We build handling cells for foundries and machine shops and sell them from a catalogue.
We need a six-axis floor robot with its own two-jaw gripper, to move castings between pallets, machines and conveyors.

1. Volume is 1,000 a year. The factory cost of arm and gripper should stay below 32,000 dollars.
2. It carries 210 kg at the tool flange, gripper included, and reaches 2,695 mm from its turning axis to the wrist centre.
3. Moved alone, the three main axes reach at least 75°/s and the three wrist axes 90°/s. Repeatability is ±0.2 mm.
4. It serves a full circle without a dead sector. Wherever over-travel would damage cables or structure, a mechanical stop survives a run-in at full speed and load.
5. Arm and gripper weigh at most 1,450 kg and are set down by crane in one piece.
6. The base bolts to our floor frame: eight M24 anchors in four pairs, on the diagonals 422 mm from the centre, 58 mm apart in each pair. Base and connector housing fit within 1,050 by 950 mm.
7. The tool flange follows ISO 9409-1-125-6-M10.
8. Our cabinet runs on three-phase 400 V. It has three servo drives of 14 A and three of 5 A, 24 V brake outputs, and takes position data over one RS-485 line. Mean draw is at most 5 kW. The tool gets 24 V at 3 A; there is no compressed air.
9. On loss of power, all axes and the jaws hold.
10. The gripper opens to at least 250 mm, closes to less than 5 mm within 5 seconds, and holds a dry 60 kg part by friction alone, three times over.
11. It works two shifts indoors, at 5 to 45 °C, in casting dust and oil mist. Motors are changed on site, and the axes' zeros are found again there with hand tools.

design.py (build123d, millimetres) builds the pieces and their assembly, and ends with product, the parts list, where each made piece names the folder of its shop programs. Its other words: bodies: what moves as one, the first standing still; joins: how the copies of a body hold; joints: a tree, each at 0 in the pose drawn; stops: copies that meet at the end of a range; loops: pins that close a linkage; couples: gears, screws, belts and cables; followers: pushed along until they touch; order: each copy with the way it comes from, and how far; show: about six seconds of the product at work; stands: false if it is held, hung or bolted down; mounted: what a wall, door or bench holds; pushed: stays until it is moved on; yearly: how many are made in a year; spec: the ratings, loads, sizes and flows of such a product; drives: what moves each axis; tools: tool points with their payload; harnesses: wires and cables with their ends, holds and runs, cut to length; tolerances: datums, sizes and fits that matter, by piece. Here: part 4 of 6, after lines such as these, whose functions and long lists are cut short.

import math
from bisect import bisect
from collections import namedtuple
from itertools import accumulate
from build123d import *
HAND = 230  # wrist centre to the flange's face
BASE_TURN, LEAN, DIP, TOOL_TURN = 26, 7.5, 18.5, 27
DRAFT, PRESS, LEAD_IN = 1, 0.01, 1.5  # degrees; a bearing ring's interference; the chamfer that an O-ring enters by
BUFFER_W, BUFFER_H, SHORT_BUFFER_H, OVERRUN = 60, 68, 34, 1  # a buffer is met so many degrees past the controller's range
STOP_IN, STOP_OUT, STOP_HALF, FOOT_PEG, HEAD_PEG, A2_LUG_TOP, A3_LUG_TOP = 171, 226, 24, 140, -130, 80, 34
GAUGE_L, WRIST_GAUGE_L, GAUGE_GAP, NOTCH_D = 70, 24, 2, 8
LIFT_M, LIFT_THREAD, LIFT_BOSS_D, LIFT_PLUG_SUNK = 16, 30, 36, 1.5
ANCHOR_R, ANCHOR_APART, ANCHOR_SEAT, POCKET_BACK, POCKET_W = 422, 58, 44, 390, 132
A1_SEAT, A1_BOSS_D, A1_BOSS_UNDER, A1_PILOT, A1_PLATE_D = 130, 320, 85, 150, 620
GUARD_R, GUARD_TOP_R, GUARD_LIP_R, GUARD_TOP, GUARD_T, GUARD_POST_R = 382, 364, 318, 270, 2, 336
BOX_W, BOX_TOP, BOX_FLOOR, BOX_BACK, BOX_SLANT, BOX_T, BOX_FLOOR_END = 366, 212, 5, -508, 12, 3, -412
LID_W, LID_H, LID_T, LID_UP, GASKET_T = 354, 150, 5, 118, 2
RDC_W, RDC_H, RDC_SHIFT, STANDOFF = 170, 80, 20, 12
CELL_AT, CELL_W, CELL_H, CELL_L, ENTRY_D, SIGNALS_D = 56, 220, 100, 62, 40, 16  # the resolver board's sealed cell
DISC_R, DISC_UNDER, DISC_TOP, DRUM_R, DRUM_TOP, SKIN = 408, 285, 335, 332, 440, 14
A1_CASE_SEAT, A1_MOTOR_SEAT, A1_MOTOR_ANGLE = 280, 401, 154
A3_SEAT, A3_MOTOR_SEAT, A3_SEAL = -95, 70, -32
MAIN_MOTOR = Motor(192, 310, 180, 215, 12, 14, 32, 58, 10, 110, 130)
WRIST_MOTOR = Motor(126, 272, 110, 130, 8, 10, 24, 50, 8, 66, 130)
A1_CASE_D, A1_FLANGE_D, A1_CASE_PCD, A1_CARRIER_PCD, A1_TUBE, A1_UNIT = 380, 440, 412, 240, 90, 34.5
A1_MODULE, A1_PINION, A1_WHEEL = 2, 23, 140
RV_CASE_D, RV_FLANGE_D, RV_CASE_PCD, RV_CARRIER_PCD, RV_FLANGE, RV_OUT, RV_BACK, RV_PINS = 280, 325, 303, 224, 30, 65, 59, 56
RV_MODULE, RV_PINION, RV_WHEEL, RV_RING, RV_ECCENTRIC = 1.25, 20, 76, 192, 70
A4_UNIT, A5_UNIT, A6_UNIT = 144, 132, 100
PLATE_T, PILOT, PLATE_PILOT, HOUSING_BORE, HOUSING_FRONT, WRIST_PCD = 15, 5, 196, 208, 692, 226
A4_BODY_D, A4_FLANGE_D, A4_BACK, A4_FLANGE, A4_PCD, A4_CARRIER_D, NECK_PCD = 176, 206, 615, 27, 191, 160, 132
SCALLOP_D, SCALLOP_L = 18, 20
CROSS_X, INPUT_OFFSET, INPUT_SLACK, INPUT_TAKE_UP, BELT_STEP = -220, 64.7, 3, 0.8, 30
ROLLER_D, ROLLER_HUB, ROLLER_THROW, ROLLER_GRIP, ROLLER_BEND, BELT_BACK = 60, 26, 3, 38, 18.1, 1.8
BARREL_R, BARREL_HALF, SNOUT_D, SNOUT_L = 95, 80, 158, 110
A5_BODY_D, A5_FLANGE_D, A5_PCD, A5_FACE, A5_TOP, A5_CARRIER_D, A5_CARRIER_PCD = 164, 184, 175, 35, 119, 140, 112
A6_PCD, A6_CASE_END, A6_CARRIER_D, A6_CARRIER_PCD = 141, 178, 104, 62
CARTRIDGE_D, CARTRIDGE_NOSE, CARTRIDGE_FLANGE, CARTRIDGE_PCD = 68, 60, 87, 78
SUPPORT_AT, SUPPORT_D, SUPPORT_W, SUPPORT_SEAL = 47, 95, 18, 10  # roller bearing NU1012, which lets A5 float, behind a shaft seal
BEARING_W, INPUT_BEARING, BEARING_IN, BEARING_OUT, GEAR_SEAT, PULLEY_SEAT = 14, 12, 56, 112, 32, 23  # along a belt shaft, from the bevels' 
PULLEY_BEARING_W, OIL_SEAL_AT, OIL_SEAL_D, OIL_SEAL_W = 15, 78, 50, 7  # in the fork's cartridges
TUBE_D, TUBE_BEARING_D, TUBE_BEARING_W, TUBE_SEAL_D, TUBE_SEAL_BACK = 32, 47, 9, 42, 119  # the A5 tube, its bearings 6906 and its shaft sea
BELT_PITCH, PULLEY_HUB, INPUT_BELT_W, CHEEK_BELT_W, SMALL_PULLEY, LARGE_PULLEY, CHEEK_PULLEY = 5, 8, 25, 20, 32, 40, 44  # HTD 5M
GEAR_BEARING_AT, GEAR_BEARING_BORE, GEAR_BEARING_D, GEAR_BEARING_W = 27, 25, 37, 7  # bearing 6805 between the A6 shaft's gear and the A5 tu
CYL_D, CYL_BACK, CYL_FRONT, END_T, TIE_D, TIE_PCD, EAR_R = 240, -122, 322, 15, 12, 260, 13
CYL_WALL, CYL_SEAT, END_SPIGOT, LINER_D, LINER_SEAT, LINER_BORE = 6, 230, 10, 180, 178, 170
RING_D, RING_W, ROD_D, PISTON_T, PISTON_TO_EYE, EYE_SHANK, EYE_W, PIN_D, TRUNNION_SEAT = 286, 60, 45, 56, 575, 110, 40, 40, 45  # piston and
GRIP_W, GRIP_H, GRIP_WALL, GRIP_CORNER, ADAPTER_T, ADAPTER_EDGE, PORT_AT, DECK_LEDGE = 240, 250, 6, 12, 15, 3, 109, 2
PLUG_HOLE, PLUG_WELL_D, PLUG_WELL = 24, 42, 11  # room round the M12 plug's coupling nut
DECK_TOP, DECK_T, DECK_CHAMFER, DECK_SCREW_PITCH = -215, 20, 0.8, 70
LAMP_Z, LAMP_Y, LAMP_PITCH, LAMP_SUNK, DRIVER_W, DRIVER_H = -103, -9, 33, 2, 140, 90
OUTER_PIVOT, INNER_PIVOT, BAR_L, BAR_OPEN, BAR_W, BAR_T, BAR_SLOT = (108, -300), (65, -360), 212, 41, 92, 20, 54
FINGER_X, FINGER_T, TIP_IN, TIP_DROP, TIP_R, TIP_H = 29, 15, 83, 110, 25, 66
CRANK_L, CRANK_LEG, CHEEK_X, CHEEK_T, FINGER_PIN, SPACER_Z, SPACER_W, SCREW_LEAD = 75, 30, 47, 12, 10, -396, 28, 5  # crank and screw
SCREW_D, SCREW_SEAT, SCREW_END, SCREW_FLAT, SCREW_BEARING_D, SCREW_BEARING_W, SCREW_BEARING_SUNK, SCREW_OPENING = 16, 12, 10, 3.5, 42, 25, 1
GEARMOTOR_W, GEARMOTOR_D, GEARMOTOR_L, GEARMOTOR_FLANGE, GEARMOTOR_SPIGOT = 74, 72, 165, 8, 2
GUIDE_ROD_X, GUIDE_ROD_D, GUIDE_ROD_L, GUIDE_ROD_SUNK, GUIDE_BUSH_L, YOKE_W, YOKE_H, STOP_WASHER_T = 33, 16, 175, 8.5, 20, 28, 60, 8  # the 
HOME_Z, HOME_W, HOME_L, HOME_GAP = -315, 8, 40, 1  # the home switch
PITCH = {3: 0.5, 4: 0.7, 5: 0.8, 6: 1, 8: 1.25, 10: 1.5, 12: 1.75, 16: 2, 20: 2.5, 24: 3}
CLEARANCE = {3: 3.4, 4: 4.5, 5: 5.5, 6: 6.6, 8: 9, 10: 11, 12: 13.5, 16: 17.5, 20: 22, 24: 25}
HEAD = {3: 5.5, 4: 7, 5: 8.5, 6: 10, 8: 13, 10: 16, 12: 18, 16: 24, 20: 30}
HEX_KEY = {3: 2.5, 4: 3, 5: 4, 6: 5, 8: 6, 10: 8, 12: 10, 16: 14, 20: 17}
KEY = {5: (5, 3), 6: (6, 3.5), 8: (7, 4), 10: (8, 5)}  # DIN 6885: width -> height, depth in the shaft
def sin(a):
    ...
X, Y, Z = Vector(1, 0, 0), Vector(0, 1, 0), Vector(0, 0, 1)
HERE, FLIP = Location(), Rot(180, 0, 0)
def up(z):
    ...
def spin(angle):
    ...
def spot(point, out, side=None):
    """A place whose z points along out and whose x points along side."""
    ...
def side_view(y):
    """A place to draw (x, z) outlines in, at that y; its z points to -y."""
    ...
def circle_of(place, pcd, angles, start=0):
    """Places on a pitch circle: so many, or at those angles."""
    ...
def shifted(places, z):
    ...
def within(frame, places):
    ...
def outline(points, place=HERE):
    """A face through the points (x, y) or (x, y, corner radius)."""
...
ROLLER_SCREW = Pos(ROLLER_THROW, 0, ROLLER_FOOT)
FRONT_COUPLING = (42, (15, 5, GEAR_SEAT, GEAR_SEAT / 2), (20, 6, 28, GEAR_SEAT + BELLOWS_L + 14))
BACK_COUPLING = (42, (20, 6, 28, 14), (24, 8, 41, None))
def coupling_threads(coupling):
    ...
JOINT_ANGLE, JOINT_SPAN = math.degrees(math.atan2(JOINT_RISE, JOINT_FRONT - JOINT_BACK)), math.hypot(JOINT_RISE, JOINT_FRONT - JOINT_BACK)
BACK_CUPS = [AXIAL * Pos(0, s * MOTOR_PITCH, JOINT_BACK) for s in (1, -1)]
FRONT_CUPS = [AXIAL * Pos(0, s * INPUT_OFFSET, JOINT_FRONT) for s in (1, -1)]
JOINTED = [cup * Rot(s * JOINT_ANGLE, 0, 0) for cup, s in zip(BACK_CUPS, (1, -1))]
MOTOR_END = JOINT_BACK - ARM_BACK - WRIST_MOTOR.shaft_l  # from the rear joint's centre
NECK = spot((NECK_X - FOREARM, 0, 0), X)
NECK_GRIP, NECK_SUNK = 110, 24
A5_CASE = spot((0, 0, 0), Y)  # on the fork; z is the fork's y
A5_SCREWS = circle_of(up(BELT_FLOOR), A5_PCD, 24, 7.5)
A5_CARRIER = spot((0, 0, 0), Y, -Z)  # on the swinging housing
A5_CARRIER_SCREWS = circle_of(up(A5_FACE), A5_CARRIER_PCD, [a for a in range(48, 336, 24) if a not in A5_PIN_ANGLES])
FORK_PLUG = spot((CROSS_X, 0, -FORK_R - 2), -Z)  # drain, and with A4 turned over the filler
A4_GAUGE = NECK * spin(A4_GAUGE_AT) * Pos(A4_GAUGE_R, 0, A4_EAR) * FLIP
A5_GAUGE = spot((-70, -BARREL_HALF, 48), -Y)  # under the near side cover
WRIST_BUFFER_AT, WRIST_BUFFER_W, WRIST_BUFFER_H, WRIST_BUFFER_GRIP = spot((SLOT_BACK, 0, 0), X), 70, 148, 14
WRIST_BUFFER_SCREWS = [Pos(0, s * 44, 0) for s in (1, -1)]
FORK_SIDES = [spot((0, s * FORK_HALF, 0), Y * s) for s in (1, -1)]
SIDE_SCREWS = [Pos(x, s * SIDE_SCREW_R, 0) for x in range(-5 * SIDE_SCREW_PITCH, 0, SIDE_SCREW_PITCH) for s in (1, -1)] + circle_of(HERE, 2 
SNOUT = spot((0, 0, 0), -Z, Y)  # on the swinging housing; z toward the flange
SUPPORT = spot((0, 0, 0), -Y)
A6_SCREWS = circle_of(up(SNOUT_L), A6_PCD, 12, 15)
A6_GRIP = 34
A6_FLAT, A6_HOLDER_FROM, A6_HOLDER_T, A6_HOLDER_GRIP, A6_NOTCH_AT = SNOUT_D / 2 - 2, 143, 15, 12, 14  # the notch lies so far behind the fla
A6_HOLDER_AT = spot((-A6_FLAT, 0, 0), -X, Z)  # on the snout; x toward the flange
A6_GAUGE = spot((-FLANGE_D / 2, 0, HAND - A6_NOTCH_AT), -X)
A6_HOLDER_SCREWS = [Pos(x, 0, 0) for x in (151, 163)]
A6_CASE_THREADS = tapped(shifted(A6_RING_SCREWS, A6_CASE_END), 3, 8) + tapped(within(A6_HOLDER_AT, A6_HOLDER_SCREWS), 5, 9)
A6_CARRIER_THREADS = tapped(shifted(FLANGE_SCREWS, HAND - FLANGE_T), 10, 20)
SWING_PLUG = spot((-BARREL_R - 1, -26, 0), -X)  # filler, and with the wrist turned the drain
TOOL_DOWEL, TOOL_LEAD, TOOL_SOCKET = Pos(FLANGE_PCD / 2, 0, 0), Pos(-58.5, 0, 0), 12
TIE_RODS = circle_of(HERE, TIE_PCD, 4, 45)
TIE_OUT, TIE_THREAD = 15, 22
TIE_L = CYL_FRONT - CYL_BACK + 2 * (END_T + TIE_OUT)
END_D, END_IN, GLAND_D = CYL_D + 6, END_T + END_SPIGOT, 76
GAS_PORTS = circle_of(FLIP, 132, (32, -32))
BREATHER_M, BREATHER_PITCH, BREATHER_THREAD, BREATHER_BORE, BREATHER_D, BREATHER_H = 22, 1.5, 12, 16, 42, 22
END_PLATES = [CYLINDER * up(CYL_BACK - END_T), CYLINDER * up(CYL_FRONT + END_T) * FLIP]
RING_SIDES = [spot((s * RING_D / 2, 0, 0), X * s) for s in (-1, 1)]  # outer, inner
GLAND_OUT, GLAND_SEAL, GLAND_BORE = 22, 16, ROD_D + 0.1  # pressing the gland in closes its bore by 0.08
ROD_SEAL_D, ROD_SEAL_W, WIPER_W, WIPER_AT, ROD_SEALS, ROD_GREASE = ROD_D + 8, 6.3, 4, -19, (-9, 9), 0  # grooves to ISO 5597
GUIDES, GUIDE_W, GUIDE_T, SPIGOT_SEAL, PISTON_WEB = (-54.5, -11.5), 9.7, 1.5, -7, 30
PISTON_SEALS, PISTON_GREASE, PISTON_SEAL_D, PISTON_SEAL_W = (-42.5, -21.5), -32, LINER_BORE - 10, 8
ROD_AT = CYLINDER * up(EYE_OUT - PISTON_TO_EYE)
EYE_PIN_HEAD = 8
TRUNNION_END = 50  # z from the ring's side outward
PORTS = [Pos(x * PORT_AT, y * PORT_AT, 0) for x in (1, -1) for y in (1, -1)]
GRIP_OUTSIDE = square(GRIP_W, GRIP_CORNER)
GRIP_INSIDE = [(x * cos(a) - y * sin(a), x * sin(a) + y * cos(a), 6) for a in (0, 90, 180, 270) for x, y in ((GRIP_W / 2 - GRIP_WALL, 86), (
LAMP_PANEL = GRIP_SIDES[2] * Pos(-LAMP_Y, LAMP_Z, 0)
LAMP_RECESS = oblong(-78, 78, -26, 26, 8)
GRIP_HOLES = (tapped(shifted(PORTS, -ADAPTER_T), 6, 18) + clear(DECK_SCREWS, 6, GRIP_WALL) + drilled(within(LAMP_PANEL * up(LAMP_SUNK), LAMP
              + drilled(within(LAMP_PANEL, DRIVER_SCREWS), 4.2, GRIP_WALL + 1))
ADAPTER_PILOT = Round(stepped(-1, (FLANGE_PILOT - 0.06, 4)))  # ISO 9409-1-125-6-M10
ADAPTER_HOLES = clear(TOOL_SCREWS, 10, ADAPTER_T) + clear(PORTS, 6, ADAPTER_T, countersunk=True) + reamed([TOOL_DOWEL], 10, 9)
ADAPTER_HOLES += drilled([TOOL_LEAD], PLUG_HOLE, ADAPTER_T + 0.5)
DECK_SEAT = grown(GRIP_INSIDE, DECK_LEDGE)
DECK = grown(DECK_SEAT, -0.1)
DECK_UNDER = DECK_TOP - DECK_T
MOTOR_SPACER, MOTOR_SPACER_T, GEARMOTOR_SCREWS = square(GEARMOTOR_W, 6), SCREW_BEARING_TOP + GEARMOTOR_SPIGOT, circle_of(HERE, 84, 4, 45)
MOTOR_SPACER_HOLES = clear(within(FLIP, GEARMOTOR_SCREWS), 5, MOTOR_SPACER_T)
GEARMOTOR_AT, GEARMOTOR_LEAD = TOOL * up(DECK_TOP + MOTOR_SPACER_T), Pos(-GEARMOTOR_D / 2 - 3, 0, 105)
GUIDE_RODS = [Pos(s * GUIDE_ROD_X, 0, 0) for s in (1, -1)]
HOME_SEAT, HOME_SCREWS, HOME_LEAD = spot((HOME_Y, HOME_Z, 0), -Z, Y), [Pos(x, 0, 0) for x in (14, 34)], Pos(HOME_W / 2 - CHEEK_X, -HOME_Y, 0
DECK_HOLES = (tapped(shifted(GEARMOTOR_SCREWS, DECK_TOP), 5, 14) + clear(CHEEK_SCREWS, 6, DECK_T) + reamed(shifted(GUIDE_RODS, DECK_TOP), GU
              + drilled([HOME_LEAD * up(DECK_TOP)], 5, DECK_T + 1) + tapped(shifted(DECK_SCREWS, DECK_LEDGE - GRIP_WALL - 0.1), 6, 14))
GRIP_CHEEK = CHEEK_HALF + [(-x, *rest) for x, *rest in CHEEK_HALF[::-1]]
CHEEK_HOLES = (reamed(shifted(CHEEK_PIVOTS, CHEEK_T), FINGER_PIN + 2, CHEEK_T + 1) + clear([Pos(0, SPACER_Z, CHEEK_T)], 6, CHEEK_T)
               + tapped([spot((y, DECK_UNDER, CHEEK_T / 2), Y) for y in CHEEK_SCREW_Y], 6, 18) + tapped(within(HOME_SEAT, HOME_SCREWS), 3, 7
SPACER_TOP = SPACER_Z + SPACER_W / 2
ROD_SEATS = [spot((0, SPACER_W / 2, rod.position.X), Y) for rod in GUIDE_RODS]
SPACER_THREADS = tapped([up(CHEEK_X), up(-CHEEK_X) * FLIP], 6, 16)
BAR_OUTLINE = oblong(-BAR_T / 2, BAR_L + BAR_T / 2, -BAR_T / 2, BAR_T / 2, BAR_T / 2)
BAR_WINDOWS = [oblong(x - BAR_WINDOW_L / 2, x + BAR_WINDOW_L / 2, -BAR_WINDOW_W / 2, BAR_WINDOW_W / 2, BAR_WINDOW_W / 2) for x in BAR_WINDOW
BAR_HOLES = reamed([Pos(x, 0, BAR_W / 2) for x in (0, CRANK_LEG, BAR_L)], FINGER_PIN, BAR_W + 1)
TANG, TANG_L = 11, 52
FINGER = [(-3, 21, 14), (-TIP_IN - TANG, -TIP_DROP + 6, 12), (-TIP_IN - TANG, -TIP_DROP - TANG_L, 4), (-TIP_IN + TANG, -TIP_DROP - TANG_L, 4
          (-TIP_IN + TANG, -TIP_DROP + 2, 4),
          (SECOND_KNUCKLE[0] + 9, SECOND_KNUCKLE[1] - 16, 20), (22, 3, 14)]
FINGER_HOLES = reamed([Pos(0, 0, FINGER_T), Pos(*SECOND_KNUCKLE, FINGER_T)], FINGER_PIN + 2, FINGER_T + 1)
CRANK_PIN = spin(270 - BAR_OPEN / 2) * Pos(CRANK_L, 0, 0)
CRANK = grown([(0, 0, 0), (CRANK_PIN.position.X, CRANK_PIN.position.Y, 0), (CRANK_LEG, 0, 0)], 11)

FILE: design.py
CRANK_HOLES = reamed(shifted([HERE, Pos(CRANK_LEG, 0, 0), CRANK_PIN], FINGER_T), FINGER_PIN, FINGER_T + 1)
CROSSHEAD_Z, GRIP_STROKE = OUTER_PIVOT[1] - CRANK_L * sin(BAR_OPEN / 2), 52
CROSSHEAD_W, CROSSHEAD_L, CROSSHEAD_H, CROSSHEAD_TOP, CROSSHEAD_SLOT = 42, 92, 30, 13, 26
NUT_D, NUT_L, NUT_FLANGE_D, NUT_FLATS, NUT_FLANGE = 28, 26, 48, 40, 12  # ball nut 16x5, DIN 69051-5 form B
NUT_SCREWS = circle_of(HERE, 38, [side + a for side in (90, 270) for a in (-45, 0, 45)])
YOKE = oblong(1 - CHEEK_X, CHEEK_X - 1, -YOKE_W / 2, YOKE_W / 2)
CROSS_QUARTER = [YOKE[2], (CROSSHEAD_W / 2, YOKE_W / 2, 9), (CROSSHEAD_W / 2, CROSSHEAD_L / 2)]
CROSSHEAD = [(sx * x, sy * y, *r) for sx, sy in ((1, 1), (-1, 1), (-1, -1), (1, -1)) for x, y, *r in CROSS_QUARTER[::sx * sy]]
CROSSHEAD_HOLES = (tapped(shifted(NUT_SCREWS, CROSSHEAD_TOP), 5, 10) + drilled([up(CROSSHEAD_TOP)], CLEARANCE[SCREW_D], YOKE_H + 1.5)
                   + reamed(shifted(GUIDE_RODS, CROSSHEAD_TOP), GUIDE_ROD_D + 2, YOKE_H + 1))
YOKE_TOP = CROSSHEAD_Z + CROSSHEAD_TOP
GRIP_STOP = SPACER_TOP + STOP_WASHER_T + YOKE_H - YOKE_TOP
FORK_W, PIN_SLOT_W = FINGER_T + 0.8, FINGER_PIN + 0.08
PIVOT_L, KNUCKLE_L, CRANK_PIN_L = 2 * (CHEEK_X + CHEEK_T) + 0.4, BAR_W + 0.2, 2 * FINGER_X + FINGER_T + 0.4


def make_gripper_housing():
    with BuildPart() as p:
        add(prism(GRIP_OUTSIDE, -GRIP_H, -ADAPTER_T))
        cut(prism(GRIP_INSIDE, -GRIP_H, 0), *(disc(5, -GRIP_H, 0, port) for port in PORTS))
        cut(prism(DECK_SEAT, -GRIP_H, DECK_TOP), prism(LAMP_RECESS, -LAMP_SUNK, 0, LAMP_PANEL))
        drill(GRIP_HOLES)
    return p.part


def make_gripper_adapter():
    with BuildPart() as p:
        add(prism(GRIP_OUTSIDE, -ADAPTER_T, 0))
        fillet(p.faces().sort_by(Axis.Z)[-1].edges(), ADAPTER_EDGE)
        add(turned(ADAPTER_PILOT))
        cut(disc(PLUG_WELL_D, -ADAPTER_T, PLUG_WELL - ADAPTER_T, TOOL_LEAD))
        drill(ADAPTER_HOLES)
    return p.part


def make_gripper_deck():
    with BuildPart() as p:
        add(prism(DECK, DECK_UNDER, DECK_TOP))
        chamfer(p.faces().sort_by(Axis.Z)[-1].edges(), DECK_CHAMFER)
        cut(disc(SCREW_BEARING_D, DECK_TOP - SCREW_BEARING_SUNK, DECK_TOP), disc(SCREW_OPENING, DECK_UNDER, DECK_TOP))
        drill(DECK_HOLES)
    return p.part


def make_motor_spacer():
    with BuildPart() as p:
        extrude(outline(MOTOR_SPACER), MOTOR_SPACER_T, dir=Z)
        cut(disc(SCREW_BEARING_D, 0, MOTOR_SPACER_T), lead_in(SCREW_BEARING_D, FLIP))
        drill(MOTOR_SPACER_HOLES)
    return p.part


def make_plate(points, thickness, holes):
    with BuildPart() as p:
        extrude(outline(points), thickness, dir=Z)
        drill(holes)
    return p.part


def make_gripper_cheek():
    return make_plate(GRIP_CHEEK, CHEEK_T, CHEEK_HOLES)


def make_finger():
    return make_plate(FINGER, FINGER_T, FINGER_HOLES)


def make_crank():
    return make_plate(CRANK, FINGER_T, CRANK_HOLES)


def make_cheek_spacer():
    with BuildPart() as p:
        Box(SPACER_W, SPACER_W, 2 * CHEEK_X)
        cut(*(disc(GUIDE_ROD_D, -GUIDE_ROD_SUNK, 1, seat) for seat in ROD_SEATS))
        drill(SPACER_THREADS)
    return p.part


def make_home_switch():
    return make_plate(oblong(0, HOME_L, -HOME_W / 2, HOME_W / 2), HOME_W, clear(shifted(HOME_SCREWS, HOME_W), 3, HOME_W, countersunk=True))


def make_parallel_link():
    with BuildPart() as p:
        add(prism(BAR_OUTLINE, -BAR_W / 2, BAR_W / 2))
        for end in (0, BAR_L):
            cut(*(prism(key_outline(FORK_W, 2 * BAR_SLOT), -BAR_T, BAR_T, side_view(0) * Pos(end, z, 0)) for z in (-FINGER_X, FINGER_X)))
        cut(*(prism(window, -BAR_T, BAR_T, side_view(0)) for window in BAR_WINDOWS))
        drill(BAR_HOLES)
    return p.part


def make_finger_pad():
    """Two round tips in one, open at the top for the fingers' tangs."""
    with BuildPart() as p:
        for x in (-FINGER_X, FINGER_X):
            add(spun([(0, -TIP_H), (TIP_R - 1, -TIP_H, 10), (TIP_R, 0), (0, 0)], Pos(x, 0, 0) * spin(90)))
        add(prism(oblong(-FINGER_X, FINGER_X, -14, 14), 0, 8 - TIP_H, draft=DRAFT))
        cut(*(prism(oblong(x - FINGER_T / 2 - 0.2, x + FINGER_T / 2 + 0.2, -TANG - 0.2, TANG + 0.2), 0, -TANG_L, draft=0.6) for x in (-FINGER_X, FINGER_X)))
    return p.part


def make_crosshead():
    with BuildPart() as p:
        add([prism(CROSSHEAD, CROSSHEAD_TOP - CROSSHEAD_H, CROSSHEAD_TOP), prism(YOKE, CROSSHEAD_TOP - YOKE_H, CROSSHEAD_TOP)])
        cut(disc(NUT_D, CROSSHEAD_TOP - NUT_L - 1, CROSSHEAD_TOP))
        cut(*(block(-30, 30, CROSSHEAD_SLOT, 60, -PIN_SLOT_W / 2, PIN_SLOT_W / 2, spin(a)) for a in (0, 180)))
        drill(CROSSHEAD_HOLES)
    return p.part


def link_pin(length):
    """With a groove for an E-clip DIN 6799 8 at each end."""
    half, r = length / 2, FINGER_PIN / 2 - 0.02
    end = [(r, half), (4, half), (4, half + 1.1), (r, half + 1.1), (r, half + 3.5), (r - 0.5, half + 4)]
    return Round([(radius, -z) for radius, z in end[::-1]] + end)


def make_link_pin(length):
    return make_turned(link_pin(length))


def make_ball_screw():
    """z from the motor's flange."""
    with BuildPart() as p:
        add(turned(Round(stepped(-150, (SCREW_D, -GEARMOTOR_SPIGOT - SCREW_BEARING_W), (SCREW_SEAT + PRESS, -GEARMOTOR_SPIGOT), (SCREW_SEAT, 6), (SCREW_END, 28)))))
        cut(block(SCREW_FLAT, SCREW_END, -SCREW_END, SCREW_END, 8, 29))
    return p.part


def make_ball_nut():
    with BuildPart() as p:
        add([disc(NUT_D - 0.02, -NUT_L, 0), disc(NUT_FLANGE_D, 0, NUT_FLANGE) & block(-NUT_FLATS / 2, NUT_FLATS / 2, -NUT_FLANGE_D, NUT_FLANGE_D, 0, NUT_FLANGE)])
        cut(disc(SCREW_D + 0.06, -NUT_L, NUT_FLANGE))
        drill(clear(shifted(NUT_SCREWS, NUT_FLANGE), 5, NUT_FLANGE))
    return p.part


def make_gearmotor():
    with BuildPart() as p:
        add([disc(SCREW_BEARING_D - 0.04, -GEARMOTOR_SPIGOT, 0), prism(MOTOR_SPACER, 0, GEARMOTOR_FLANGE), disc(GEARMOTOR_D, GEARMOTOR_FLANGE, GEARMOTOR_L)])
        add(block(0, 14, -16, 16, -10, 10, GEARMOTOR_LEAD))
        cut(turned(Round(stepped(-GEARMOTOR_SPIGOT, (SCREW_OPENING, 8), (20.06, 29.95), (28.1, 40.05), edge=0))))
        drill(clear(shifted(GEARMOTOR_SCREWS, GEARMOTOR_FLANGE), 5, GEARMOTOR_FLANGE))
    return p.part


def make_gearmotor_shaft():
    with BuildPart() as p:
        add(turned(Round(stepped(9, (20, 30), (28, 40)))))
        cut(disc(SCREW_END, 9, 29) & block(-SCREW_END, SCREW_FLAT, -SCREW_END, SCREW_END, 9, 29))
    return p.part


def make_lens():
    with BuildPart() as p:
        add([prism(oblong(-10, 10, -13, 13, 2), 0, 2), disc(11.9, -GRIP_WALL, 0)])
    return p.part


# ================================================================ Standard parts

def make_screw(standard, m, length):
    shank = [(0, -length), (m / 2 - 0.5, -length), (m / 2, 0.5 - length)]
    with BuildPart() as p:
        if standard == "ISO4762":
            add(spun(shank + [(m / 2, 0), (HEAD[m] / 2, 0), (HEAD[m] / 2, 0.9 * m), (HEAD[m] / 2 - 0.1 * m, m), (0, m)]))
            cut(prism(hexagon(HEX_KEY[m]), 0.45 * m, m))
        elif standard == "ISO7380":
            add(spun(shank + [(m / 2, 0), (0.875 * m, 0), (0.875 * m, 0.1 * m), (0.7 * m, 0.35 * m), (0.4 * m, 0.55 * m), (0, 0.55 * m)]))
            cut(prism(hexagon(0.62 * m), 0.15 * m, m))
        elif standard == "ISO10642":
            add(spun(shank + [(m / 2, -0.62 * m), (1.12 * m, 0), (0, 0)]))
            cut(prism(hexagon(0.62 * m), -0.45 * m, 0))
        elif standard == "ISO4026":
            add(spun(shank + [(m / 2, 0), (0, 0)]))
            cut(prism(hexagon(m / 2), -0.5 * m, 0))
        else:
            add([spun(shank + [(m / 2, 0), (0, 0)]), prism(hexagon(1.5 * m), 0, 0.625 * m)])
    return p.part


def make_nut(m, across_flats, height):
    with BuildPart() as p:
        extrude(outline(hexagon(across_flats)), height, dir=Z)
        cut(disc(m, 0, height))
    return p.part


def make_clinch_nut(m, shank, d, height=2):
    return make_turned(Round(stepped(-0.9, (shank, 0), (d, height), edge=0), bored(-0.9, (m, height), edge=0)))


def make_plug(m, length, height):
    with BuildPart() as p:
        add([disc(m, -length, 0), prism(hexagon(m + 4), 0, height)])
    return p.part


def make_grease_nipple():
    with BuildPart() as p:
        add([disc(10, -7, 0), prism(hexagon(11), 0, 3), turned(Round(stepped(3, (4.5, 6), (6.5, 10), edge=1)))])
    return p.part


def make_key(width, length):
    with BuildPart() as p:
        extrude(outline(key_outline(width, length)), KEY[width][0], dir=Z)
    return p.part


def make_pin(d, length):
    return make_turned(Round(stepped(0, (d, length))))


def make_diamond_pin(d, length):
    """Its head is relieved along x, toward the round dowel."""
    land = d / 2 - 0.1
    with BuildPart() as p:
        add([turned(Round(stepped(-length / 2, (d, 0)))), prism([(d / 3, 0), (0.8, land), (-0.8, land), (-d / 3, 0), (-0.8, -land), (0.8, -land)], -1, length / 2)])
    return p.part


def make_bush(bore, d, length):
    return make_turned(Round(stepped(0, (d, length), edge=0.3), bored(0, (bore, length), edge=0.3)))


def make_bearing_ring(bore, d, width, outer):
    split = bore + 0.32 * (d - bore)
    return make_bush(split + 0.06, d, width) if outer else make_bush(bore, split, width)


def make_o_ring(bore):
    with BuildPart() as p:
        Torus(bore / 2 + 1.5, 1.5)
    return p.part


def make_shaft_seal(shaft, d, width):
    with BuildPart() as p:
        add(spun([(shaft / 2 + 1, 0), (d / 2 + 0.1, 0), (d / 2 + 0.1, width), (d / 2 - 2, width), (d / 2 - 2, 2), (shaft / 2 + 3, 2), (shaft / 2 + 2, width - 1),
                  (shaft / 2, width - 1), (shaft / 2, width - 2)]))
    return p.part


def make_circlip(bore, d, thickness):
    with BuildPart() as p:
        add(sleeve(bore, d, 0, thickness))
        cut(block(0, d, -bore / 5, bore / 5, 0, thickness))
    return p.part


# ================================================================ Parts list: what each piece is, the body that carries each copy, and its place

LIGHT, PALE, DARK, DARK_PLASTIC = "#8ea6d5 paint", "#aebfe2 paint", "#3f69b1 paint", "#3f69b1 plastic"
IRON, CAST_ALLOY, ALLOY, SHEET, STEEL, SHAFT_STEEL, GEAR_STEEL = ("ductile iron", "aluminium A356", "aluminium 6061-T6", "steel DC01", "structural steel S355",
                                                                  "alloy steel 42CrMo4",
                                                                   "case-hardening steel 16MnCr5")
Item = namedtuple("Item", "spec bodies places")
PARTS, SCREWS = {}, {}


def threads(holes):
    return [{"male": False, "d": h.tap, "pitch": PITCH[h.tap], "from": h.place.position, "to": (h.place * up(-h.length)).position} for h in holes if h.tap]


def male(m, z0, z1, pitch=None):
    return [{"male": True, "d": m, "pitch": pitch or PITCH[m], "from": (0, 0, z0), "to": (0, 0, z1)}]


def listed(name, spec, bodies, places):
    """Several bodies share the copies evenly, in turn."""
    places, bodies = places if isinstance(places, list) else [places], bodies if isinstance(bodies, list) else [bodies]
    PARTS[name] = Item(spec, [bodies[k * len(bodies) // len(places)] for k in range(len(places))], places)


def made(name, material, finish, bodies, places, **more):
    listed(name, {"folder": name.lower().replace(" ", "_"), "material": material, "finish": finish, **more}, bodies, places)


def bought(name, what, bodies, places, material="steel", finish="steel", **more):
    listed(name, {"bought": what, "material": material, "finish": finish, **more}, bodies, places)


def standard(name, what, bodies, places, **more):
    listed(name, {"bought": what, **more}, bodies, places)


def screws(name, m, length, bodies, places, kind="ISO4762", grade="", **more):
    SCREWS[name] = (kind, m, length)
    standard(name, f"{kind} M{m}x{length} {grade}".strip(), bodies, places, **more)


def o_rings(name, bore, bodies, places):
    standard(name, f"ORING {bore}x3", bodies, places, material="rubber NBR")


def bearings(name, what, inner, outer, places):
    for ring, bodies in (("inner", inner), ("outer", outer)):
        (standard if what.startswith("BEARING") else bought)(f"{name} {ring} ring", what, bodies, places)


def servo_motors(name, motor, what, bodies, rotors, places, turned_to, grams):
    mouth = motor_socket(motor, 1)
    bought(name, what, bodies, places, finish=DARK, grams=grams[0],
           threads=[{"male": True, "d": SOCKET_M, "pitch": 1, "from": mouth.position, "to": (mouth * up(-SOCKET_NOSE)).position}])
    bought(f"{name} rotor", what, rotors, turned_to, grams=grams[1])
    bought(f"{name} brake", what, bodies, places, finish="blackened steel", grams=grams[2])
    bought(f"{name} resolver", what, bodies, places, finish="copper", grams=grams[3])


# Base
LID_AT = BASE * BOX_PANEL * up(GASKET_T)
FAR_SIDE, NEAR_SIDE = BASE * side_view(BOX_W / 2), BASE * side_view(BOX_T - BOX_W / 2)
CELL_BACK = BASE * BOX_PANEL * CELL * up(-CELL_L - 2 * BOX_T)
RDC_AT = CELL_BACK * RDC_SEAT * up(STANDOFF)  # its plugs face the lid, which comes off with no lead on it
made("Base", IRON, LIGHT, "base", BASE)
bought("Anchor bolt", "hexagon foundation bolt M24, drawn as far as the floor", "base", within(BASE, shifted(ANCHORS, 4)), finish="zinc steel",
       threads=male(24, 0, -ANCHOR_SEAT - 4))
standard("Anchor washer", "ISO7089 M24", "base", within(BASE, ANCHORS))
made("Ring guard", SHEET, DARK, "base", BASE * GUARD_AT)
screws("Guard screw", 8, 16, "base", within(BASE, shifted(GUARD_POSTS, GUARD_T) + shifted(BOX_SCREWS, 2 * BOX_T)), "ISO7380", finish=DARK)
made("Connector box", SHEET, DARK, "base", BASE)
made("Box cover", SHEET, DARK, "base", BASE * up(BOX_TOP))
made("Box side", SHEET, DARK, "base", NEAR_SIDE)
made("Side panel", SHEET, DARK, "base", NEAR_SIDE * up(BOX_T))
made("Board cell", "mild steel S235", DARK, "base", BASE * BOX_PANEL * CELL * up(-BOX_T))
made("Cell back", SHEET, DARK, "base", CELL_BACK)
bought("Cable entry", "split sealing grommet 40 for seven cables", "base", CELL_BACK * CELL_ENTRY, "rubber EPDM", "black rubber")
made("Socket plate", SHEET, DARK, "base", FAR_SIDE)
made("Lid gasket", "rubber NBR", "black rubber", "base", BASE * BOX_PANEL)
made("Box lid", "aluminium 5052-H32", DARK, "base", LID_AT)
standard("Lid nut", "CLINCH M5", "base", [BASE * BOX_PANEL * s * up(-BOX_T) * FLIP for s in LID_SCREWS])
screws("Lid screw", 5, 16, "base", within(LID_AT, shifted(LID_SCREWS, LID_T)), "ISO10642", finish=DARK)
made("Resolver board", "FR4", "green", "base", RDC_AT)
bought("Motor inlet", "modular heavy-duty bulkhead connector, size 24 B, 690 V, motor contacts 40 A, leading earth contacts", "base", FAR_SIDE * MOTOR_INLET * FLIP,
       "aluminium", "grey paint", grams=260)
standard("Inlet nut", "CLINCH M4", "base", within(FAR_SIDE * MOTOR_INLET, shifted(INLET_SCREWS, BOX_T)) + within(NEAR_SIDE * MOTOR_INLET * FLIP, INLET_SCREWS))
screws("Inlet screw", 4, 10, "base", within(FAR_SIDE * MOTOR_INLET * FLIP, shifted(INLET_SCREWS, 4)))
screws("Side panel screw", 4, 10, "base", within(NEAR_SIDE * MOTOR_INLET, shifted(INLET_SCREWS, 2 * BOX_T)), "ISO7380", finish=DARK)
bought("Data inlet", "M23 bulkhead connector, 12 poles", "base", FAR_SIDE * DATA_INLET * FLIP, "brass", "nickel", grams=80, threads=male(25, 0, -14, 1.5))
bought("Data inlet nut", "lock nut M25x1.5", "base", FAR_SIDE * DATA_INLET * up(BOX_T), "brass", "nickel", threads=[{**male(25, 0, 4, 1.5)[0], "male": False}])

# A1 to A3
A1_REDUCER = "hollow cycloidal reducer with main bearings and seal, class RV-320C, ratio 34.5, with drain port"
MAIN_REDUCER = "cycloidal reducer with main bearings and seal, class RV-500N, 56 pins"
CASES, CARRIERS = [A2_CASE, ARM * A3_CASE * spin(HEAD_PEG - FOOT_PEG)], within(LINK_AT, LINK_HUBS)
MAIN_MOTORS, MAIN_ROTORS = [A1_MOTOR, A2_MOTOR, ARM * A3_MOTOR], ["A1 rotor", "A2 rotor", "A3 rotor"]
PINIONS = [m * spin(a) for m, a in zip(MAIN_MOTORS, (180 - A1_MOTOR_ANGLE, -LEAN, DIP - LEAN))]
made("Carousel", IRON, LIGHT, "carousel", HERE)
made("Link arm", IRON, LIGHT, "link arm", LINK_AT)
made("Arm housing", CAST_ALLOY, LIGHT, "arm", ARM)
bought("A1 reducer case", A1_REDUCER, "carousel", HERE, grams=24000)
bought("A1 reducer carrier", A1_REDUCER, "base", BASE, grams=56000, threads=threads(A1_CARRIER_THREADS))
bought("A1 reducer centre gear", A1_REDUCER, "A1 centre gear", spin(A1_MOTOR_ANGLE + 180 / A1_WHEEL), grams=6500)
bought("Main reducer case", MAIN_REDUCER, ["carousel", "arm"], CASES, finish=LIGHT, grams=13300)
bought("Main reducer carrier", MAIN_REDUCER, "link arm", CARRIERS, grams=41000, threads=threads(RV_CARRIER_THREADS))
bought("Main reducer crank gear", MAIN_REDUCER, [f"{axis} crank {k}" for axis in ("A2", "A3") for k in (1, 2)],
       [c * crank * spin(180 / RV_WHEEL) for c in CARRIERS for crank in RV_CRANKS], grams=1450)
screws("Case screw", 12, 50, ["carousel", "carousel", "arm"], shifted(A1_CASE_HOLES + [c * h for c in CASES for h in RV_CASE_HOLES], RV_FLANGE))
screws("A1 carrier screw", 16, 70, "base", within(BASE, shifted(A1_CARRIER_HOLES, A1_SEAT - A1_BOSS_UNDER)))
screws("A2 carrier screw", 16, 100, "link arm", within(LINK_AT, HUB_SCREWS[:12]), finish=LIGHT)
screws("A3 carrier screw", 16, 80, "link arm", within(LINK_AT, HUB_SCREWS[12:]), finish=LIGHT)
standard("Hub dowel", "ISO2338 12x30", "link arm", [c * RV_DOWELS[0] * up(-15) for c in CARRIERS])
bought("Hub diamond pin", "diamond locating pin 12x30", "link arm", [c * RV_DOWELS[1] for c in CARRIERS])
for cover, face, holes, length in (("Foot cover", HUB_FACES[0], FOOT_COVER_HOLES, 35), ("Head cover", HUB_FACES[1], HEAD_COVER_HOLES, 25)):
    made(cover, ALLOY, LIGHT, "link arm", LINK_AT * face)
    screws(f"{cover} screw", 5, length, "link arm", [LINK_AT * face * h.place for h in holes], "ISO10642", finish=LIGHT)
servo_motors("Main motor", MAIN_MOTOR, "AC servo motor 7 kW, 24 N m rated, 66 N m peak, 3000 rpm, with resolver and 24 V brake 60 N m", ["carousel", "carousel", "arm"], MAIN_ROTORS,
             MAIN_MOTORS, PINIONS,
             (18500, 8500, 2200, 200))
screws("Main motor screw", 12, 30, ["carousel", "carousel", "arm"], [h * up(MAIN_MOTOR.flange) for m in MAIN_MOTORS for h in motor_holes(MAIN_MOTOR, m)])
for rotor, pinion in zip(MAIN_ROTORS, PINIONS):
    made(rotor.replace("rotor", "pinion"), GEAR_STEEL, "steel", rotor, pinion)
screws("Pinion set screw", 6, 6, MAIN_ROTORS, [p * on_key(motor_keyway(MAIN_MOTOR), 6) for p in PINIONS], "ISO4026")
o_rings("Motor O-ring", MAIN_MOTOR.spigot - 5, ["carousel", "carousel", "arm"], shifted(MAIN_MOTORS, 4))
o_rings("A1 O-ring", A1_CASE_D - 5, "carousel", up(A1_CASE_SEAT + 5))
o_rings("Reducer O-ring", RV_CASE_D - 5, ["carousel", "arm"], shifted(CASES, -6))
o_rings("Cover O-ring", COVER_SEAL, "link arm", within(LINK_AT, shifted(HUB_FACES, COVER_REBATE[1] / 2)))
bought("A1 shaft seal", "shaft seal DIN 3760 90x110x12", "carousel", up(DISC_TOP - SKIN + 12) * FLIP, "rubber NBR", "black rubber")
bought("A3 shaft seal", "shaft seal DIN 3760 30x47x7", "arm", ARM * A3_CASE * up(A3_SEAT - A3_SEAL - 5), "rubber NBR", "black rubber")
bought("Oil plug", "screw plug M16 with sealing ring", "carousel", [A1_PLUG] + A2_PLUGS, threads=male(16, 0, -12))
bought("A3 oil plug", "socket screw plug M16 with thread sealant", "link arm", LINK_AT * A3_PLUG * up(-3), finish=LIGHT, threads=male(16, 0, -16))
bought("Lifting plug", f"socket screw plug M{LIFT_M}", ["carousel"] * len(CAROUSEL_LIFTS) + ["link arm", "arm"],
       shifted(CAROUSEL_LIFTS + [LINK_AT * LINK_LIFT, ARM * ARM_LIFT], -LIFT_PLUG_SUNK), finish=LIGHT, threads=male(LIFT_M, 0, -16))
bought("Drain pipe", "steel pipe 12x1.5 with swivel elbow M16 and blanking cap, ISO 8434-1", "base", BASE * DRAIN_PORT, finish="zinc steel", threads=male(16, 0, -12))

# End stops and mastering
BASE_BUFFERS, BUFFERS, SHORT_BUFFERS = within(BASE, A1_BUFFERS), within(LINK_AT, LINK_BUFFERS[:2]), within(LINK_AT, LINK_BUFFERS[2:])
made("Trailing stop", IRON, LIGHT, "trailing stop", BASE * up(A1_SEAT) * spin(TRAIL_AT))
made("A1 buffer", "TPU", "#8ea6d5 plastic", "base", BASE_BUFFERS)
made("Buffer", "TPU", "#8ea6d5 plastic", "link arm", BUFFERS)
made("Short buffer", "TPU", "#8ea6d5 plastic", "link arm", SHORT_BUFFERS)
screws("Buffer screw, thread lock", 8, 80, ["base", "base", "link arm"], shifted(BASE_BUFFERS + BUFFERS, BUFFER_H), "ISO10642")
screws("Short buffer screw, thread lock", 8, 45, "link arm", shifted(SHORT_BUFFERS, SHORT_BUFFER_H), "ISO10642")
made("Wrist buffer", "TPU", "#8ea6d5 plastic", "fork", FORK * WRIST_BUFFER_AT)

screws("Wrist buffer screw, thread lock", 6, 25, "fork", within(FORK * WRIST_BUFFER_AT * up(WRIST_BUFFER_GRIP), WRIST_BUFFER_SCREWS), "ISO10642")
made("Gauge holder", STEEL, LIGHT, "arm", A4_CASE * spin(A4_GAUGE_AT))
screws("Gauge holder screw, thread lock", 6, 25, "arm", within(A4_CASE * spin(A4_GAUGE_AT) * up(GAUGE_HOLDER_T), GAUGE_HOLDER_SCREWS))
bought("Gauge cartridge", f"mastering gauge cartridge M12x{GAUGE_L} with sprung plunger and cap", ["base", "link arm", "link arm", "arm"],
       [BASE * A1_GAUGE, *(LINK_AT * peg * RV_NOTCH for peg in PEGS), FORK * A4_GAUGE], threads=male(12, GAUGE_GAP + GAUGE_L, GAUGE_GAP + 3))
made("A6 gauge holder", STEEL, LIGHT, "swing", SWING * SNOUT * A6_HOLDER_AT)
screws("A6 gauge holder screw, thread lock", 5, 20, "swing", within(SWING * SNOUT * A6_HOLDER_AT * up(A6_HOLDER_GRIP), A6_HOLDER_SCREWS))
bought("Wrist gauge cartridge", f"mastering gauge cartridge M12x{WRIST_GAUGE_L} with sprung plunger and cap", ["fork", "swing"], [FORK * A5_GAUGE, SWING * SNOUT * A6_GAUGE],
       threads=male(12, GAUGE_GAP + WRIST_GAUGE_L, GAUGE_GAP + 3))

# Counterbalance
EYE_AXIS = LINK_AT * LUG
made("Barrel", STEEL, PALE, "cylinder", CYLINDER)
made("Liner", STEEL, "steel", "cylinder", CYLINDER)
made("Trunnion ring", STEEL, PALE, "cylinder", CYLINDER)
made("Rear end plate", STEEL, PALE, "cylinder", END_PLATES[0])
made("Front end plate", STEEL, PALE, "cylinder", END_PLATES[1])
made("Rod gland", "phosphor bronze", PALE, "cylinder", END_PLATES[1])
made("Tie rod", SHAFT_STEEL, PALE, "cylinder", within(END_PLATES[0], shifted(TIE_RODS, -TIE_OUT)),
     threads=male(TIE_D, 0, TIE_THREAD) + male(TIE_D, TIE_L - TIE_THREAD, TIE_L))
standard("Tie rod nut", f"ISO4032 M{TIE_D}", "cylinder", [e * t * FLIP for e in END_PLATES for t in TIE_RODS], finish=PALE)
bought("Breather", f"pleated filter breather M{BREATHER_M}x{BREATHER_PITCH}, 10 micron, 500 l/min", "cylinder", END_PLATES[0] * GAS_PORTS[0], "brass", "nickel",
       threads=male(BREATHER_M, 0, -BREATHER_THREAD, BREATHER_PITCH))
bought("Filling valve", "nitrogen filling valve M10 with sealing ring and burst disc", "cylinder", END_PLATES[1] * GAS_PORTS[0], "brass", "nickel", threads=male(10, 0, -12))
bought("Pressure gauge", "damped pressure gauge 40, 0 to 40 bar, M10 with sealing ring", "cylinder", END_PLATES[1] * GAS_PORTS[1], "brass", "nickel", grams=90,
       threads=male(10, 0, -12))
bought("Trunnion bush", "wrapped bronze bush 40x44x20 with grease pockets", "cylinder", within(CYLINDER, shifted(RING_SIDES, -19.2)), "bronze", "bronze")
made("Trunnion pin", SHAFT_STEEL, PALE, "carousel", within(CYLINDER, RING_SIDES))
screws("Pin set screw", 10, PIN_SCREW_L, ["carousel", "carousel", "link arm"], TRUNNION_SCREWS + [LINK_AT * EYE_SCREW], "ISO4026", finish=LIGHT)
bought("Grease nipple", "grease nipple DIN 71412 A M10", ["carousel", "carousel", "link arm"],
       within(CYLINDER, shifted(RING_SIDES, TRUNNION_END)) + [EYE_AXIS * up(EYE_PIN_HEAD)],
       finish="zinc steel", threads=male(10, 0, -7))
made("Piston", ALLOY, "aluminium", "piston", ROD_AT)
made("Piston rod", "steel C45", "chrome", "piston", ROD_AT)
standard("Piston washer", "ISO7089 M20", "piston", ROD_AT * up(-PISTON_WEB) * FLIP)
screws("Piston screw, thread lock", 20, 45, "piston", ROD_AT * up(-PISTON_WEB - 3) * FLIP)
bought("Piston guide band", f"PTFE-bronze guide band {GUIDE_W}x{GUIDE_T}", "piston", [ROD_AT * up(z) for z in GUIDES], "PTFE", "bronze", flexible=True)
bought("Piston seal", "polyurethane U-cup piston seal for gas, 170x160x7", "piston", [ROD_AT * up(z) for z in PISTON_SEALS], "TPU", "black plastic")
o_rings("Spigot O-ring", 30, "piston", ROD_AT * up(SPIGOT_SEAL))
o_rings("Barrel O-ring", CYL_SEAT - 5, "cylinder", shifted(END_PLATES, END_T + 5))
o_rings("Liner O-ring", LINER_SEAT - 5, "cylinder", CYLINDER * up(CYL_BACK + 5))
o_rings("Gland O-ring", GLAND_D - 5, "cylinder", END_PLATES[1] * up(GLAND_SEAL))
bought("Rod seal", "polyurethane U-cup rod seal 45x53x6.3", "cylinder", [END_PLATES[1] * up(z) for z in ROD_SEALS], "TPU", "black plastic")
bought("Rod wiper", "polyurethane wiper 45x53x4", "cylinder", END_PLATES[1] * up(WIPER_AT), "TPU", "black plastic")
bought("Rod eye", "cylinder rod end 40, M24, with sealed spherical plain bearing, greased through the pin", "piston", CYLINDER * up(EYE_OUT),
       finish=PALE, threads=male(24, -EYE_SHANK, -EYE_SHANK - 36))
made("Eye pin", SHAFT_STEEL, PALE, "link arm", EYE_AXIS)
made("Thrust ring", "phosphor bronze", "bronze", "link arm", [spot(EYE, Y * s) * up(EYE_W / 2 + 0.1) for s in (1, -1)])

# Wrist drives
WRIST_ROTORS = ["A4 rotor", "A5 rotor", "A6 rotor"]
CROSS_BODIES = ["A4 input shaft", "A5 input shaft", "A5 cross shaft", "A6 rear shaft", "A6 front shaft"]
CARTRIDGE_BODIES = ["arm", "arm", "fork", "fork", "fork"]
MOTORS_AT = within(ARM, WRIST_MOTORS)
TRIPOD_SHAFT = "jointed shaft with two constant-velocity tripod joints, 42 mm, 60 N m, greased and booted"
FOREARM_SHAFT = INNER_SHAFT * up(FOREARM_SHAFT_AT)
COUPLINGS = [INNER_SHAFT * up(TUBE_END + 1), FOREARM_SHAFT * up(FOREARM_SHAFT_L - BACK_COUPLING[1][2])]
servo_motors("Wrist motor", WRIST_MOTOR, "AC servo motor 2.5 kW, 8 N m rated, 24 N m peak, 3000 rpm, with resolver and 24 V brake 13 N m", "arm", WRIST_ROTORS, MOTORS_AT,
             MOTORS_AT[:2] + [MOTORS_AT[2] * spin(180)],
             (7500, 3400, 800, 200))
screws("Wrist motor screw", 8, 25, "arm", [h * up(WRIST_MOTOR.flange) for m in MOTORS_AT for h in motor_holes(WRIST_MOTOR, m)], finish=DARK)
bought("Motor cup", TRIPOD_SHAFT, WRIST_ROTORS[:2], [y * FLIP for y in BACK_CUPS])
bought("Jointed shaft", TRIPOD_SHAFT, ["A4 jointed shaft", "A5 jointed shaft"], JOINTED, grams=1400)
bought("Wrist cup", TRIPOD_SHAFT, CROSS_BODIES[:2], FRONT_CUPS)
bought("Joint boot", TRIPOD_SHAFT, ["A4 jointed shaft", "A5 jointed shaft"], [shaft * end for shaft in JOINTED for end in (HERE, up(JOINT_SPAN) * FLIP)], "rubber CR",
       "black rubber")
made("Shaft spring", "spring steel", "steel", WRIST_ROTORS[:2], shifted(BACK_CUPS, 3 - MOTOR_END))
made("Backup ring", "steel C45", "steel", WRIST_ROTORS[:2], shifted(BACK_CUPS, -MOTOR_END))
made("Forearm shaft", "steel C45", "steel", "A6 rotor", FOREARM_SHAFT)
bought("Front coupling", "keyed metal bellows coupling 15/20, 30 N m", "A6 rotor", COUPLINGS[0], threads=threads(coupling_threads(FRONT_COUPLING)))
bought("Rear coupling", "keyed metal bellows coupling 20/24, 30 N m", "A6 rotor", COUPLINGS[1], threads=threads(coupling_threads(BACK_COUPLING)))
made("Input cartridge", "steel C45", "blackened steel", "arm", CARTRIDGES[:2])
made("Bearing cartridge", "steel C45", "blackened steel", "fork", CARTRIDGES[2:4])
made("Support cartridge", "steel C45", "blackened steel", "fork", CARTRIDGES[4])
o_rings("Cartridge O-ring", CARTRIDGE_D - 5, "fork", shifted(CARTRIDGES[2:4], CARTRIDGE_SEAL))
bought("Cartridge seal", "shaft seal DIN 3760 25x50x7", "fork", [c * up(OIL_SEAL_AT + OIL_SEAL_W) * FLIP for c in CARTRIDGES[2:]], "rubber FKM", "black rubber")
screws("Cartridge screw", 5, 20, "fork", within(FORK, shifted(CARTRIDGE_THREADS, 10)))
CLAMPS = [PLATE * axis * s * up(-PILOT) * FLIP for axis in INPUT_AXES for s in CLAMP_SCREWS]
standard("Cartridge clamp washer", "ISO7089 M6", "arm", CLAMPS)
screws("Cartridge clamp screw", 6, 35, "arm", shifted(CLAMPS, 1.6))
FIRST_BEARINGS = [INPUT_BEARING] * 2 + [BEARING_IN] * 3
bearings("Shaft bearing", "BEARING 6204", CROSS_BODIES + CROSS_BODIES[:2], CARTRIDGE_BODIES + CARTRIDGE_BODIES[:2],
         [c * up(first) for c, first in zip(CARTRIDGES, FIRST_BEARINGS)] + shifted(CARTRIDGES[:2], BEARING_OUT - BEARING_W))
bearings("Pulley bearing", "sealed deep groove ball bearing 6304, 20x52x15", CROSS_BODIES[2:], "fork", shifted(CARTRIDGES[2:], BEARING_OUT - PULLEY_BEARING_W))
bought("Cartridge circlip", "circlip DIN 472 47x1.75", "arm", shifted(CARTRIDGES[:2], BEARING_OUT + 0.03), "spring steel", "blackened steel", flexible=True)
bought("Pulley bearing circlip", "circlip DIN 472 52x2", "fork", shifted(CARTRIDGES[2:], BEARING_OUT + 0.03), "spring steel", "blackened steel", flexible=True)
made("A4 input shaft", SHAFT_STEEL, "steel", CROSS_BODIES[0], CROSS_SHAFTS[0])
made("A5 input shaft", SHAFT_STEEL, "steel", CROSS_BODIES[1], CROSS_SHAFTS[1])
made("Cross shaft", SHAFT_STEEL, "steel", CROSS_BODIES[2:], CROSS_SHAFTS[2:])
made("Pulley spacer", "steel C45", "steel", CROSS_BODIES[0], CROSS_SHAFTS[0] * up(BEARING_OUT))
made("A5 tube", SHAFT_STEEL, "steel", "A5 tube", TUBE_SHAFT)
made("A6 shaft", GEAR_STEEL, "steel", "A6 rotor", INNER_SHAFT)
made("Bevel spacer", "steel C45", "steel", "A5 tube", TUBE_SHAFT)
bearings("Tube bearing", "sealed deep groove ball bearing 6906, 30x47x9", "A5 tube", ["fork", "arm"], [TUBE_SHAFT * up(z) for z in (TUBE_FRONT_BEARING, TUBE_BACK_BEARING)])
bought("Tube seal", "shaft seal DIN 3760 32x42x7", "fork", TUBE_SHAFT * up(TUBE_SEAL_BACK) * FLIP, "rubber FKM", "black rubber")
bought("Tube circlip", "circlip DIN 472 47x1.75", "fork", TUBE_SHAFT * up(TUBE_FRONT_BEARING - 1.78), "spring steel", "blackened steel", flexible=True)
bought("Needle bearing", "sealed needle bearing HK1514-RS", "A5 tube", [TUBE_SHAFT * up(z) for z in (BEARING_IN + 1, TUBE_END - NEEDLE_W)])
bearings("Gear bearing", "deep groove ball bearing 6805 C3, 25x37x7", "A6 rotor", "A5 tube", INNER_SHAFT * up(GEAR_BEARING_AT))
bought("Thrust washer", "bronze thrust washer 15x26x1", "A6 rotor", INNER_SHAFT * up(TUBE_END + 0.02), "bronze", "bronze")
PULLEY_SHAFTS, PULLEY_BODIES = [CROSS_SHAFTS[0] * up(BELT_STEP)] + CROSS_SHAFTS[1:] + [FORK * A5_CASE], CROSS_BODIES + ["A5 reducer input"]
bought("Input pulley", "toothed pulley 32-5M-25, bore 18", PULLEY_BODIES[:2], shifted(PULLEY_SHAFTS[:2], BEARING_OUT))
bought("Cheek pulley", "toothed pulley 44-5M-20, bore 18", PULLEY_BODIES[2:], shifted(PULLEY_SHAFTS[2:], BEARING_OUT))
bought("Pulley washer", "washer DIN 440 M6", PULLEY_BODIES, shifted(PULLEY_SHAFTS, SHAFT_OUT + 0.5))
screws("Pulley screw, thread lock", 6, 16, PULLEY_BODIES, shifted(PULLEY_SHAFTS, SHAFT_OUT + 2.5))
bought("A4 pulley", "flange-mounted toothed pulley 40-5M-25", "A4 reducer input", A4_CASE * up(A4_BELT_Z))
screws("A4 pulley screw, thread lock", 4, 30, "A4 reducer input",
       [A4_CASE * s * FLIP for s in shifted(A4_PULLEY_SCREWS, A4_BELT_Z + A4_PULLEY_L - A4_PULLEY_GRIP)], grade="12.9")
bought("A5 pulley", "toothed pulley 40-5M-25, bore 30", "A5 tube", TUBE_SHAFT * up(TUBE_PULLEY), threads=threads(A5_PULLEY_THREAD))
bought("Input belt", "high-power toothed belt 310-5M-25, aramid cord", "arm", [s * up(BEARING_OUT + PULLEY_HUB) * spin(a) for s, a in zip(PULLEY_SHAFTS, (-90, 90))], "rubber CR",
       "black rubber")
CHEEK_BELTS = [c * up(BEARING_OUT + PULLEY_HUB) * spin(180) for c in CARTRIDGES[2:4]]
ROLLER, ROLLER_BODIES = "eccentric belt tension roller 60x24 on sealed ball bearings", ["A5 belt roller", "A6 belt roller"]
ROLLERS = [belt * Pos(ROLLER_AT) for belt in CHEEK_BELTS]
bought("Cheek belt", "high-power toothed belt 670-5M-20, aramid cord", "fork", CHEEK_BELTS, "rubber CR", "black rubber")
bought("Tension roller hub", ROLLER, "fork", ROLLERS)
bought("Tension roller", ROLLER, ROLLER_BODIES, ROLLERS)
screws("Tension roller screw", 8, 50, "fork", [roller * ROLLER_SCREW * up(ROLLER_GRIP) for roller in ROLLERS])
MITRES, MITRE_BODIES = [INNER_SHAFT] + CROSS_SHAFTS[3:] + [A6_INPUT], ["A6 rotor"] + CROSS_BODIES[3:] + ["A6 reducer input"]
bought("A6 bevel gear", "case-hardened, lapped mitre gear, module 2, 22 teeth, bore 15, hub ground to 25 k5", MITRE_BODIES, MITRES, GEAR_STEEL, threads=threads(SMALL_MITRE.thread))
bought("A5 tube bevel gear", "case-hardened, lapped mitre gear, module 2.5, 25 teeth, bore 30, bearing seat ground to 37 M6", "A5 tube", TUBE_SHAFT, GEAR_STEEL,
       threads=threads(TUBE_MITRE.thread))
bought("A5 bevel gear", "case-hardened, lapped mitre gear, module 2.5, 25 teeth, bore 15", CROSS_BODIES[2], CROSS_SHAFTS[2], GEAR_STEEL, threads=threads(LARGE_MITRE.thread))
bought("Inner key", "parallel key DIN 6885 A 5x5x28", CROSS_BODIES + ["A6 reducer input", "A6 rotor", "A6 rotor"],
       [s * key_seat(inner_keyway(first)) for s, first in zip(CROSS_SHAFTS + [A6_INPUT], FIRST_BEARINGS + [BEARING_IN])] + [INNER_SHAFT * key_seat(k) for k in A6_SHAFT_KEYWAYS])
bought("Pulley key", "parallel key DIN 6885 A 6x6x20", PULLEY_BODIES, [s * key_seat(outer_keyway()) for s in PULLEY_SHAFTS])
bought("Forearm key", "parallel key DIN 6885 A 6x6x20", "A6 rotor", [FOREARM_SHAFT * key_seat(k) for k in FOREARM_KEYWAYS])
bought("Tube key", "parallel key DIN 6885 A 8x7x20", "A5 tube", [TUBE_SHAFT * key_seat(k) for k in A5_TUBE_KEYWAYS])
HUB_KEYS = zip([TUBE_SHAFT * up(TUBE_SCREW_AT), TUBE_SHAFT, FOREARM_SHAFT, FOREARM_SHAFT, INNER_SHAFT], A5_TUBE_KEYWAYS + FOREARM_KEYWAYS + A6_SHAFT_KEYWAYS[1:])
screws("Hub set screw", 4, 4, ["A5 tube"] * 2 + ["A6 rotor"] * 3, [s * on_key(k, 4) for s, k in HUB_KEYS], "ISO4026")
screws("Gear set screw", 4, 4, MITRE_BODIES + [CROSS_BODIES[2]], [m * on_key(inner_keyway(), 4) for m in MITRES + [CROSS_SHAFTS[2] * up(LARGE_SCREW_AT)]], "ISO4026")

# Wrist housings and reducers
A4_REDUCER, A5_REDUCER, A6_REDUCER = (f"{kind} reducer with output bearing and seals, size {size}, ratio {ratio}" for kind, size, ratio in
                                      (("hollow cycloidal", A4_FLANGE_D, A4_UNIT), ("cycloidal", A5_FLANGE_D, A5_UNIT), ("cycloidal", SNOUT_D, A6_UNIT)))
A4_RING, A6_RING = "through-bore slip ring, bore 160, 4 ways, 5 A", "through-bore slip ring, bore 104, 4 ways, 5 A, with M12 sockets"
FLANGE = TOOL * FLIP
SIDE_COVERS = within(FORK, FORK_SIDES)
made("Bearing plate", ALLOY, LIGHT, "arm", PLATE)
made("Wrist input housing", ALLOY, LIGHT, "arm", PLATE)
screws("Plate screw", 6, 25, "arm", within(PLATE, PLATE_SCREWS), "ISO10642")
screws("Wrist screw", 10, 180, "arm", within(A4_CASE * up(-SCALLOP_L), WRIST_BOLTS), finish=LIGHT)
bought("A4 reducer case", A4_REDUCER, "arm", A4_CASE, finish=LIGHT, grams=6000, threads=threads(A4_CASE_THREADS))
bought("A4 reducer carrier", A4_REDUCER, "fork", A4_CASE, grams=12200, threads=threads(A4_CARRIER_THREADS))
bought("A4 reducer input", A4_REDUCER, "A4 reducer input", A4_CASE, grams=1300, threads=threads(A4_INPUT_THREADS))
screws("A4 case screw", 8, 35, "arm", within(A4_CASE, shifted(A4_SCREWS, A4_GRIP)))
bought("A4 slip ring stator", A4_RING, "arm", A4_CASE * up(A4_FLANGE), "aluminium", LIGHT)
bought("A4 slip ring rotor", A4_RING, "fork", A4_CASE * up(A4_FLANGE), "aluminium", LIGHT)
made("Wrist fork", CAST_ALLOY, LIGHT, "fork", FORK)
screws("Neck screw", 10, 130, "fork", within(FORK * NECK, shifted(NECK_SCREWS, NECK_GRIP)))
made("Far side cover", ALLOY, LIGHT, "fork", SIDE_COVERS[0])
made("Near side cover", ALLOY, LIGHT, "fork", SIDE_COVERS[1])
screws("Side cover screw", 4, 12, "fork", [c * s * up(5) for c in SIDE_COVERS for s in SIDE_SCREWS], finish=LIGHT)
bought("A5 reducer case", A5_REDUCER, "fork", FORK * A5_CASE, grams=3000)
bought("A5 reducer carrier", A5_REDUCER, "swing", SWING * A5_CARRIER, grams=8700)
bought("A5 reducer input", A5_REDUCER, "A5 reducer input", FORK * A5_CASE, grams=800, threads=threads(shaft_end_thread()))
screws("A5 case screw", 6, 25, "fork", within(FORK * A5_CASE, shifted(A5_SCREWS, 12)), grade="12.9")
screws("A5 carrier screw", 10, 90, "swing", within(SWING * A5_CARRIER, shifted(A5_CARRIER_SCREWS, A5_TOP - A5_FACE - 11)), grade="12.9")
made("Swinging housing", IRON, LIGHT, "swing", SWING)
bearings("A5 support bearing", "cylindrical roller bearing NU1012, 60x95x18", "fork", "swing", SWING * SUPPORT * up(SUPPORT_AT))
bought("Support snap ring", "snap ring for shafts SW 60x1.5", "fork", CARTRIDGES[4] * up(SUPPORT_AT - 1.53), "spring steel", "blackened steel", flexible=True)
bought("Support circlip", "snap ring for bores SB 95x2.5", "swing", SWING * SUPPORT * up(SUPPORT_OUT + 0.03), "spring steel", "blackened steel", flexible=True)
bought("A5 shaft seal", "shaft seal DIN 3760 75x95x10", "swing", SWING * SUPPORT * up(BARREL_HALF) * FLIP, "rubber NBR", "black rubber")
bought("Wrist oil plug", "socket screw plug M10 with thread sealant", ["fork", "swing"], shifted([FORK * FORK_PLUG, SWING * SWING_PLUG], -2),
       finish=LIGHT, threads=male(10, 0, -10))
bought("A6 reducer case", A6_REDUCER, "swing", SWING * SNOUT, finish=LIGHT, grams=3800, threads=threads(A6_CASE_THREADS))
bought("A6 reducer carrier", A6_REDUCER, "flange", FLANGE * up(-HAND), grams=6700, threads=threads(A6_CARRIER_THREADS))
bought("A6 reducer input", A6_REDUCER, "A6 reducer input", A6_INPUT, grams=540)
screws("A6 case screw", 8, 50, "swing", within(SWING * SNOUT, shifted(A6_SCREWS, A6_GRIP)), finish=LIGHT)
bought("A6 slip ring stator", A6_RING, "swing", SWING * SNOUT * up(A6_CASE_END), "aluminium", LIGHT)
bought("A6 slip ring rotor", A6_RING, "flange", FLANGE * up(A6_CASE_END - HAND), "aluminium", "aluminium")
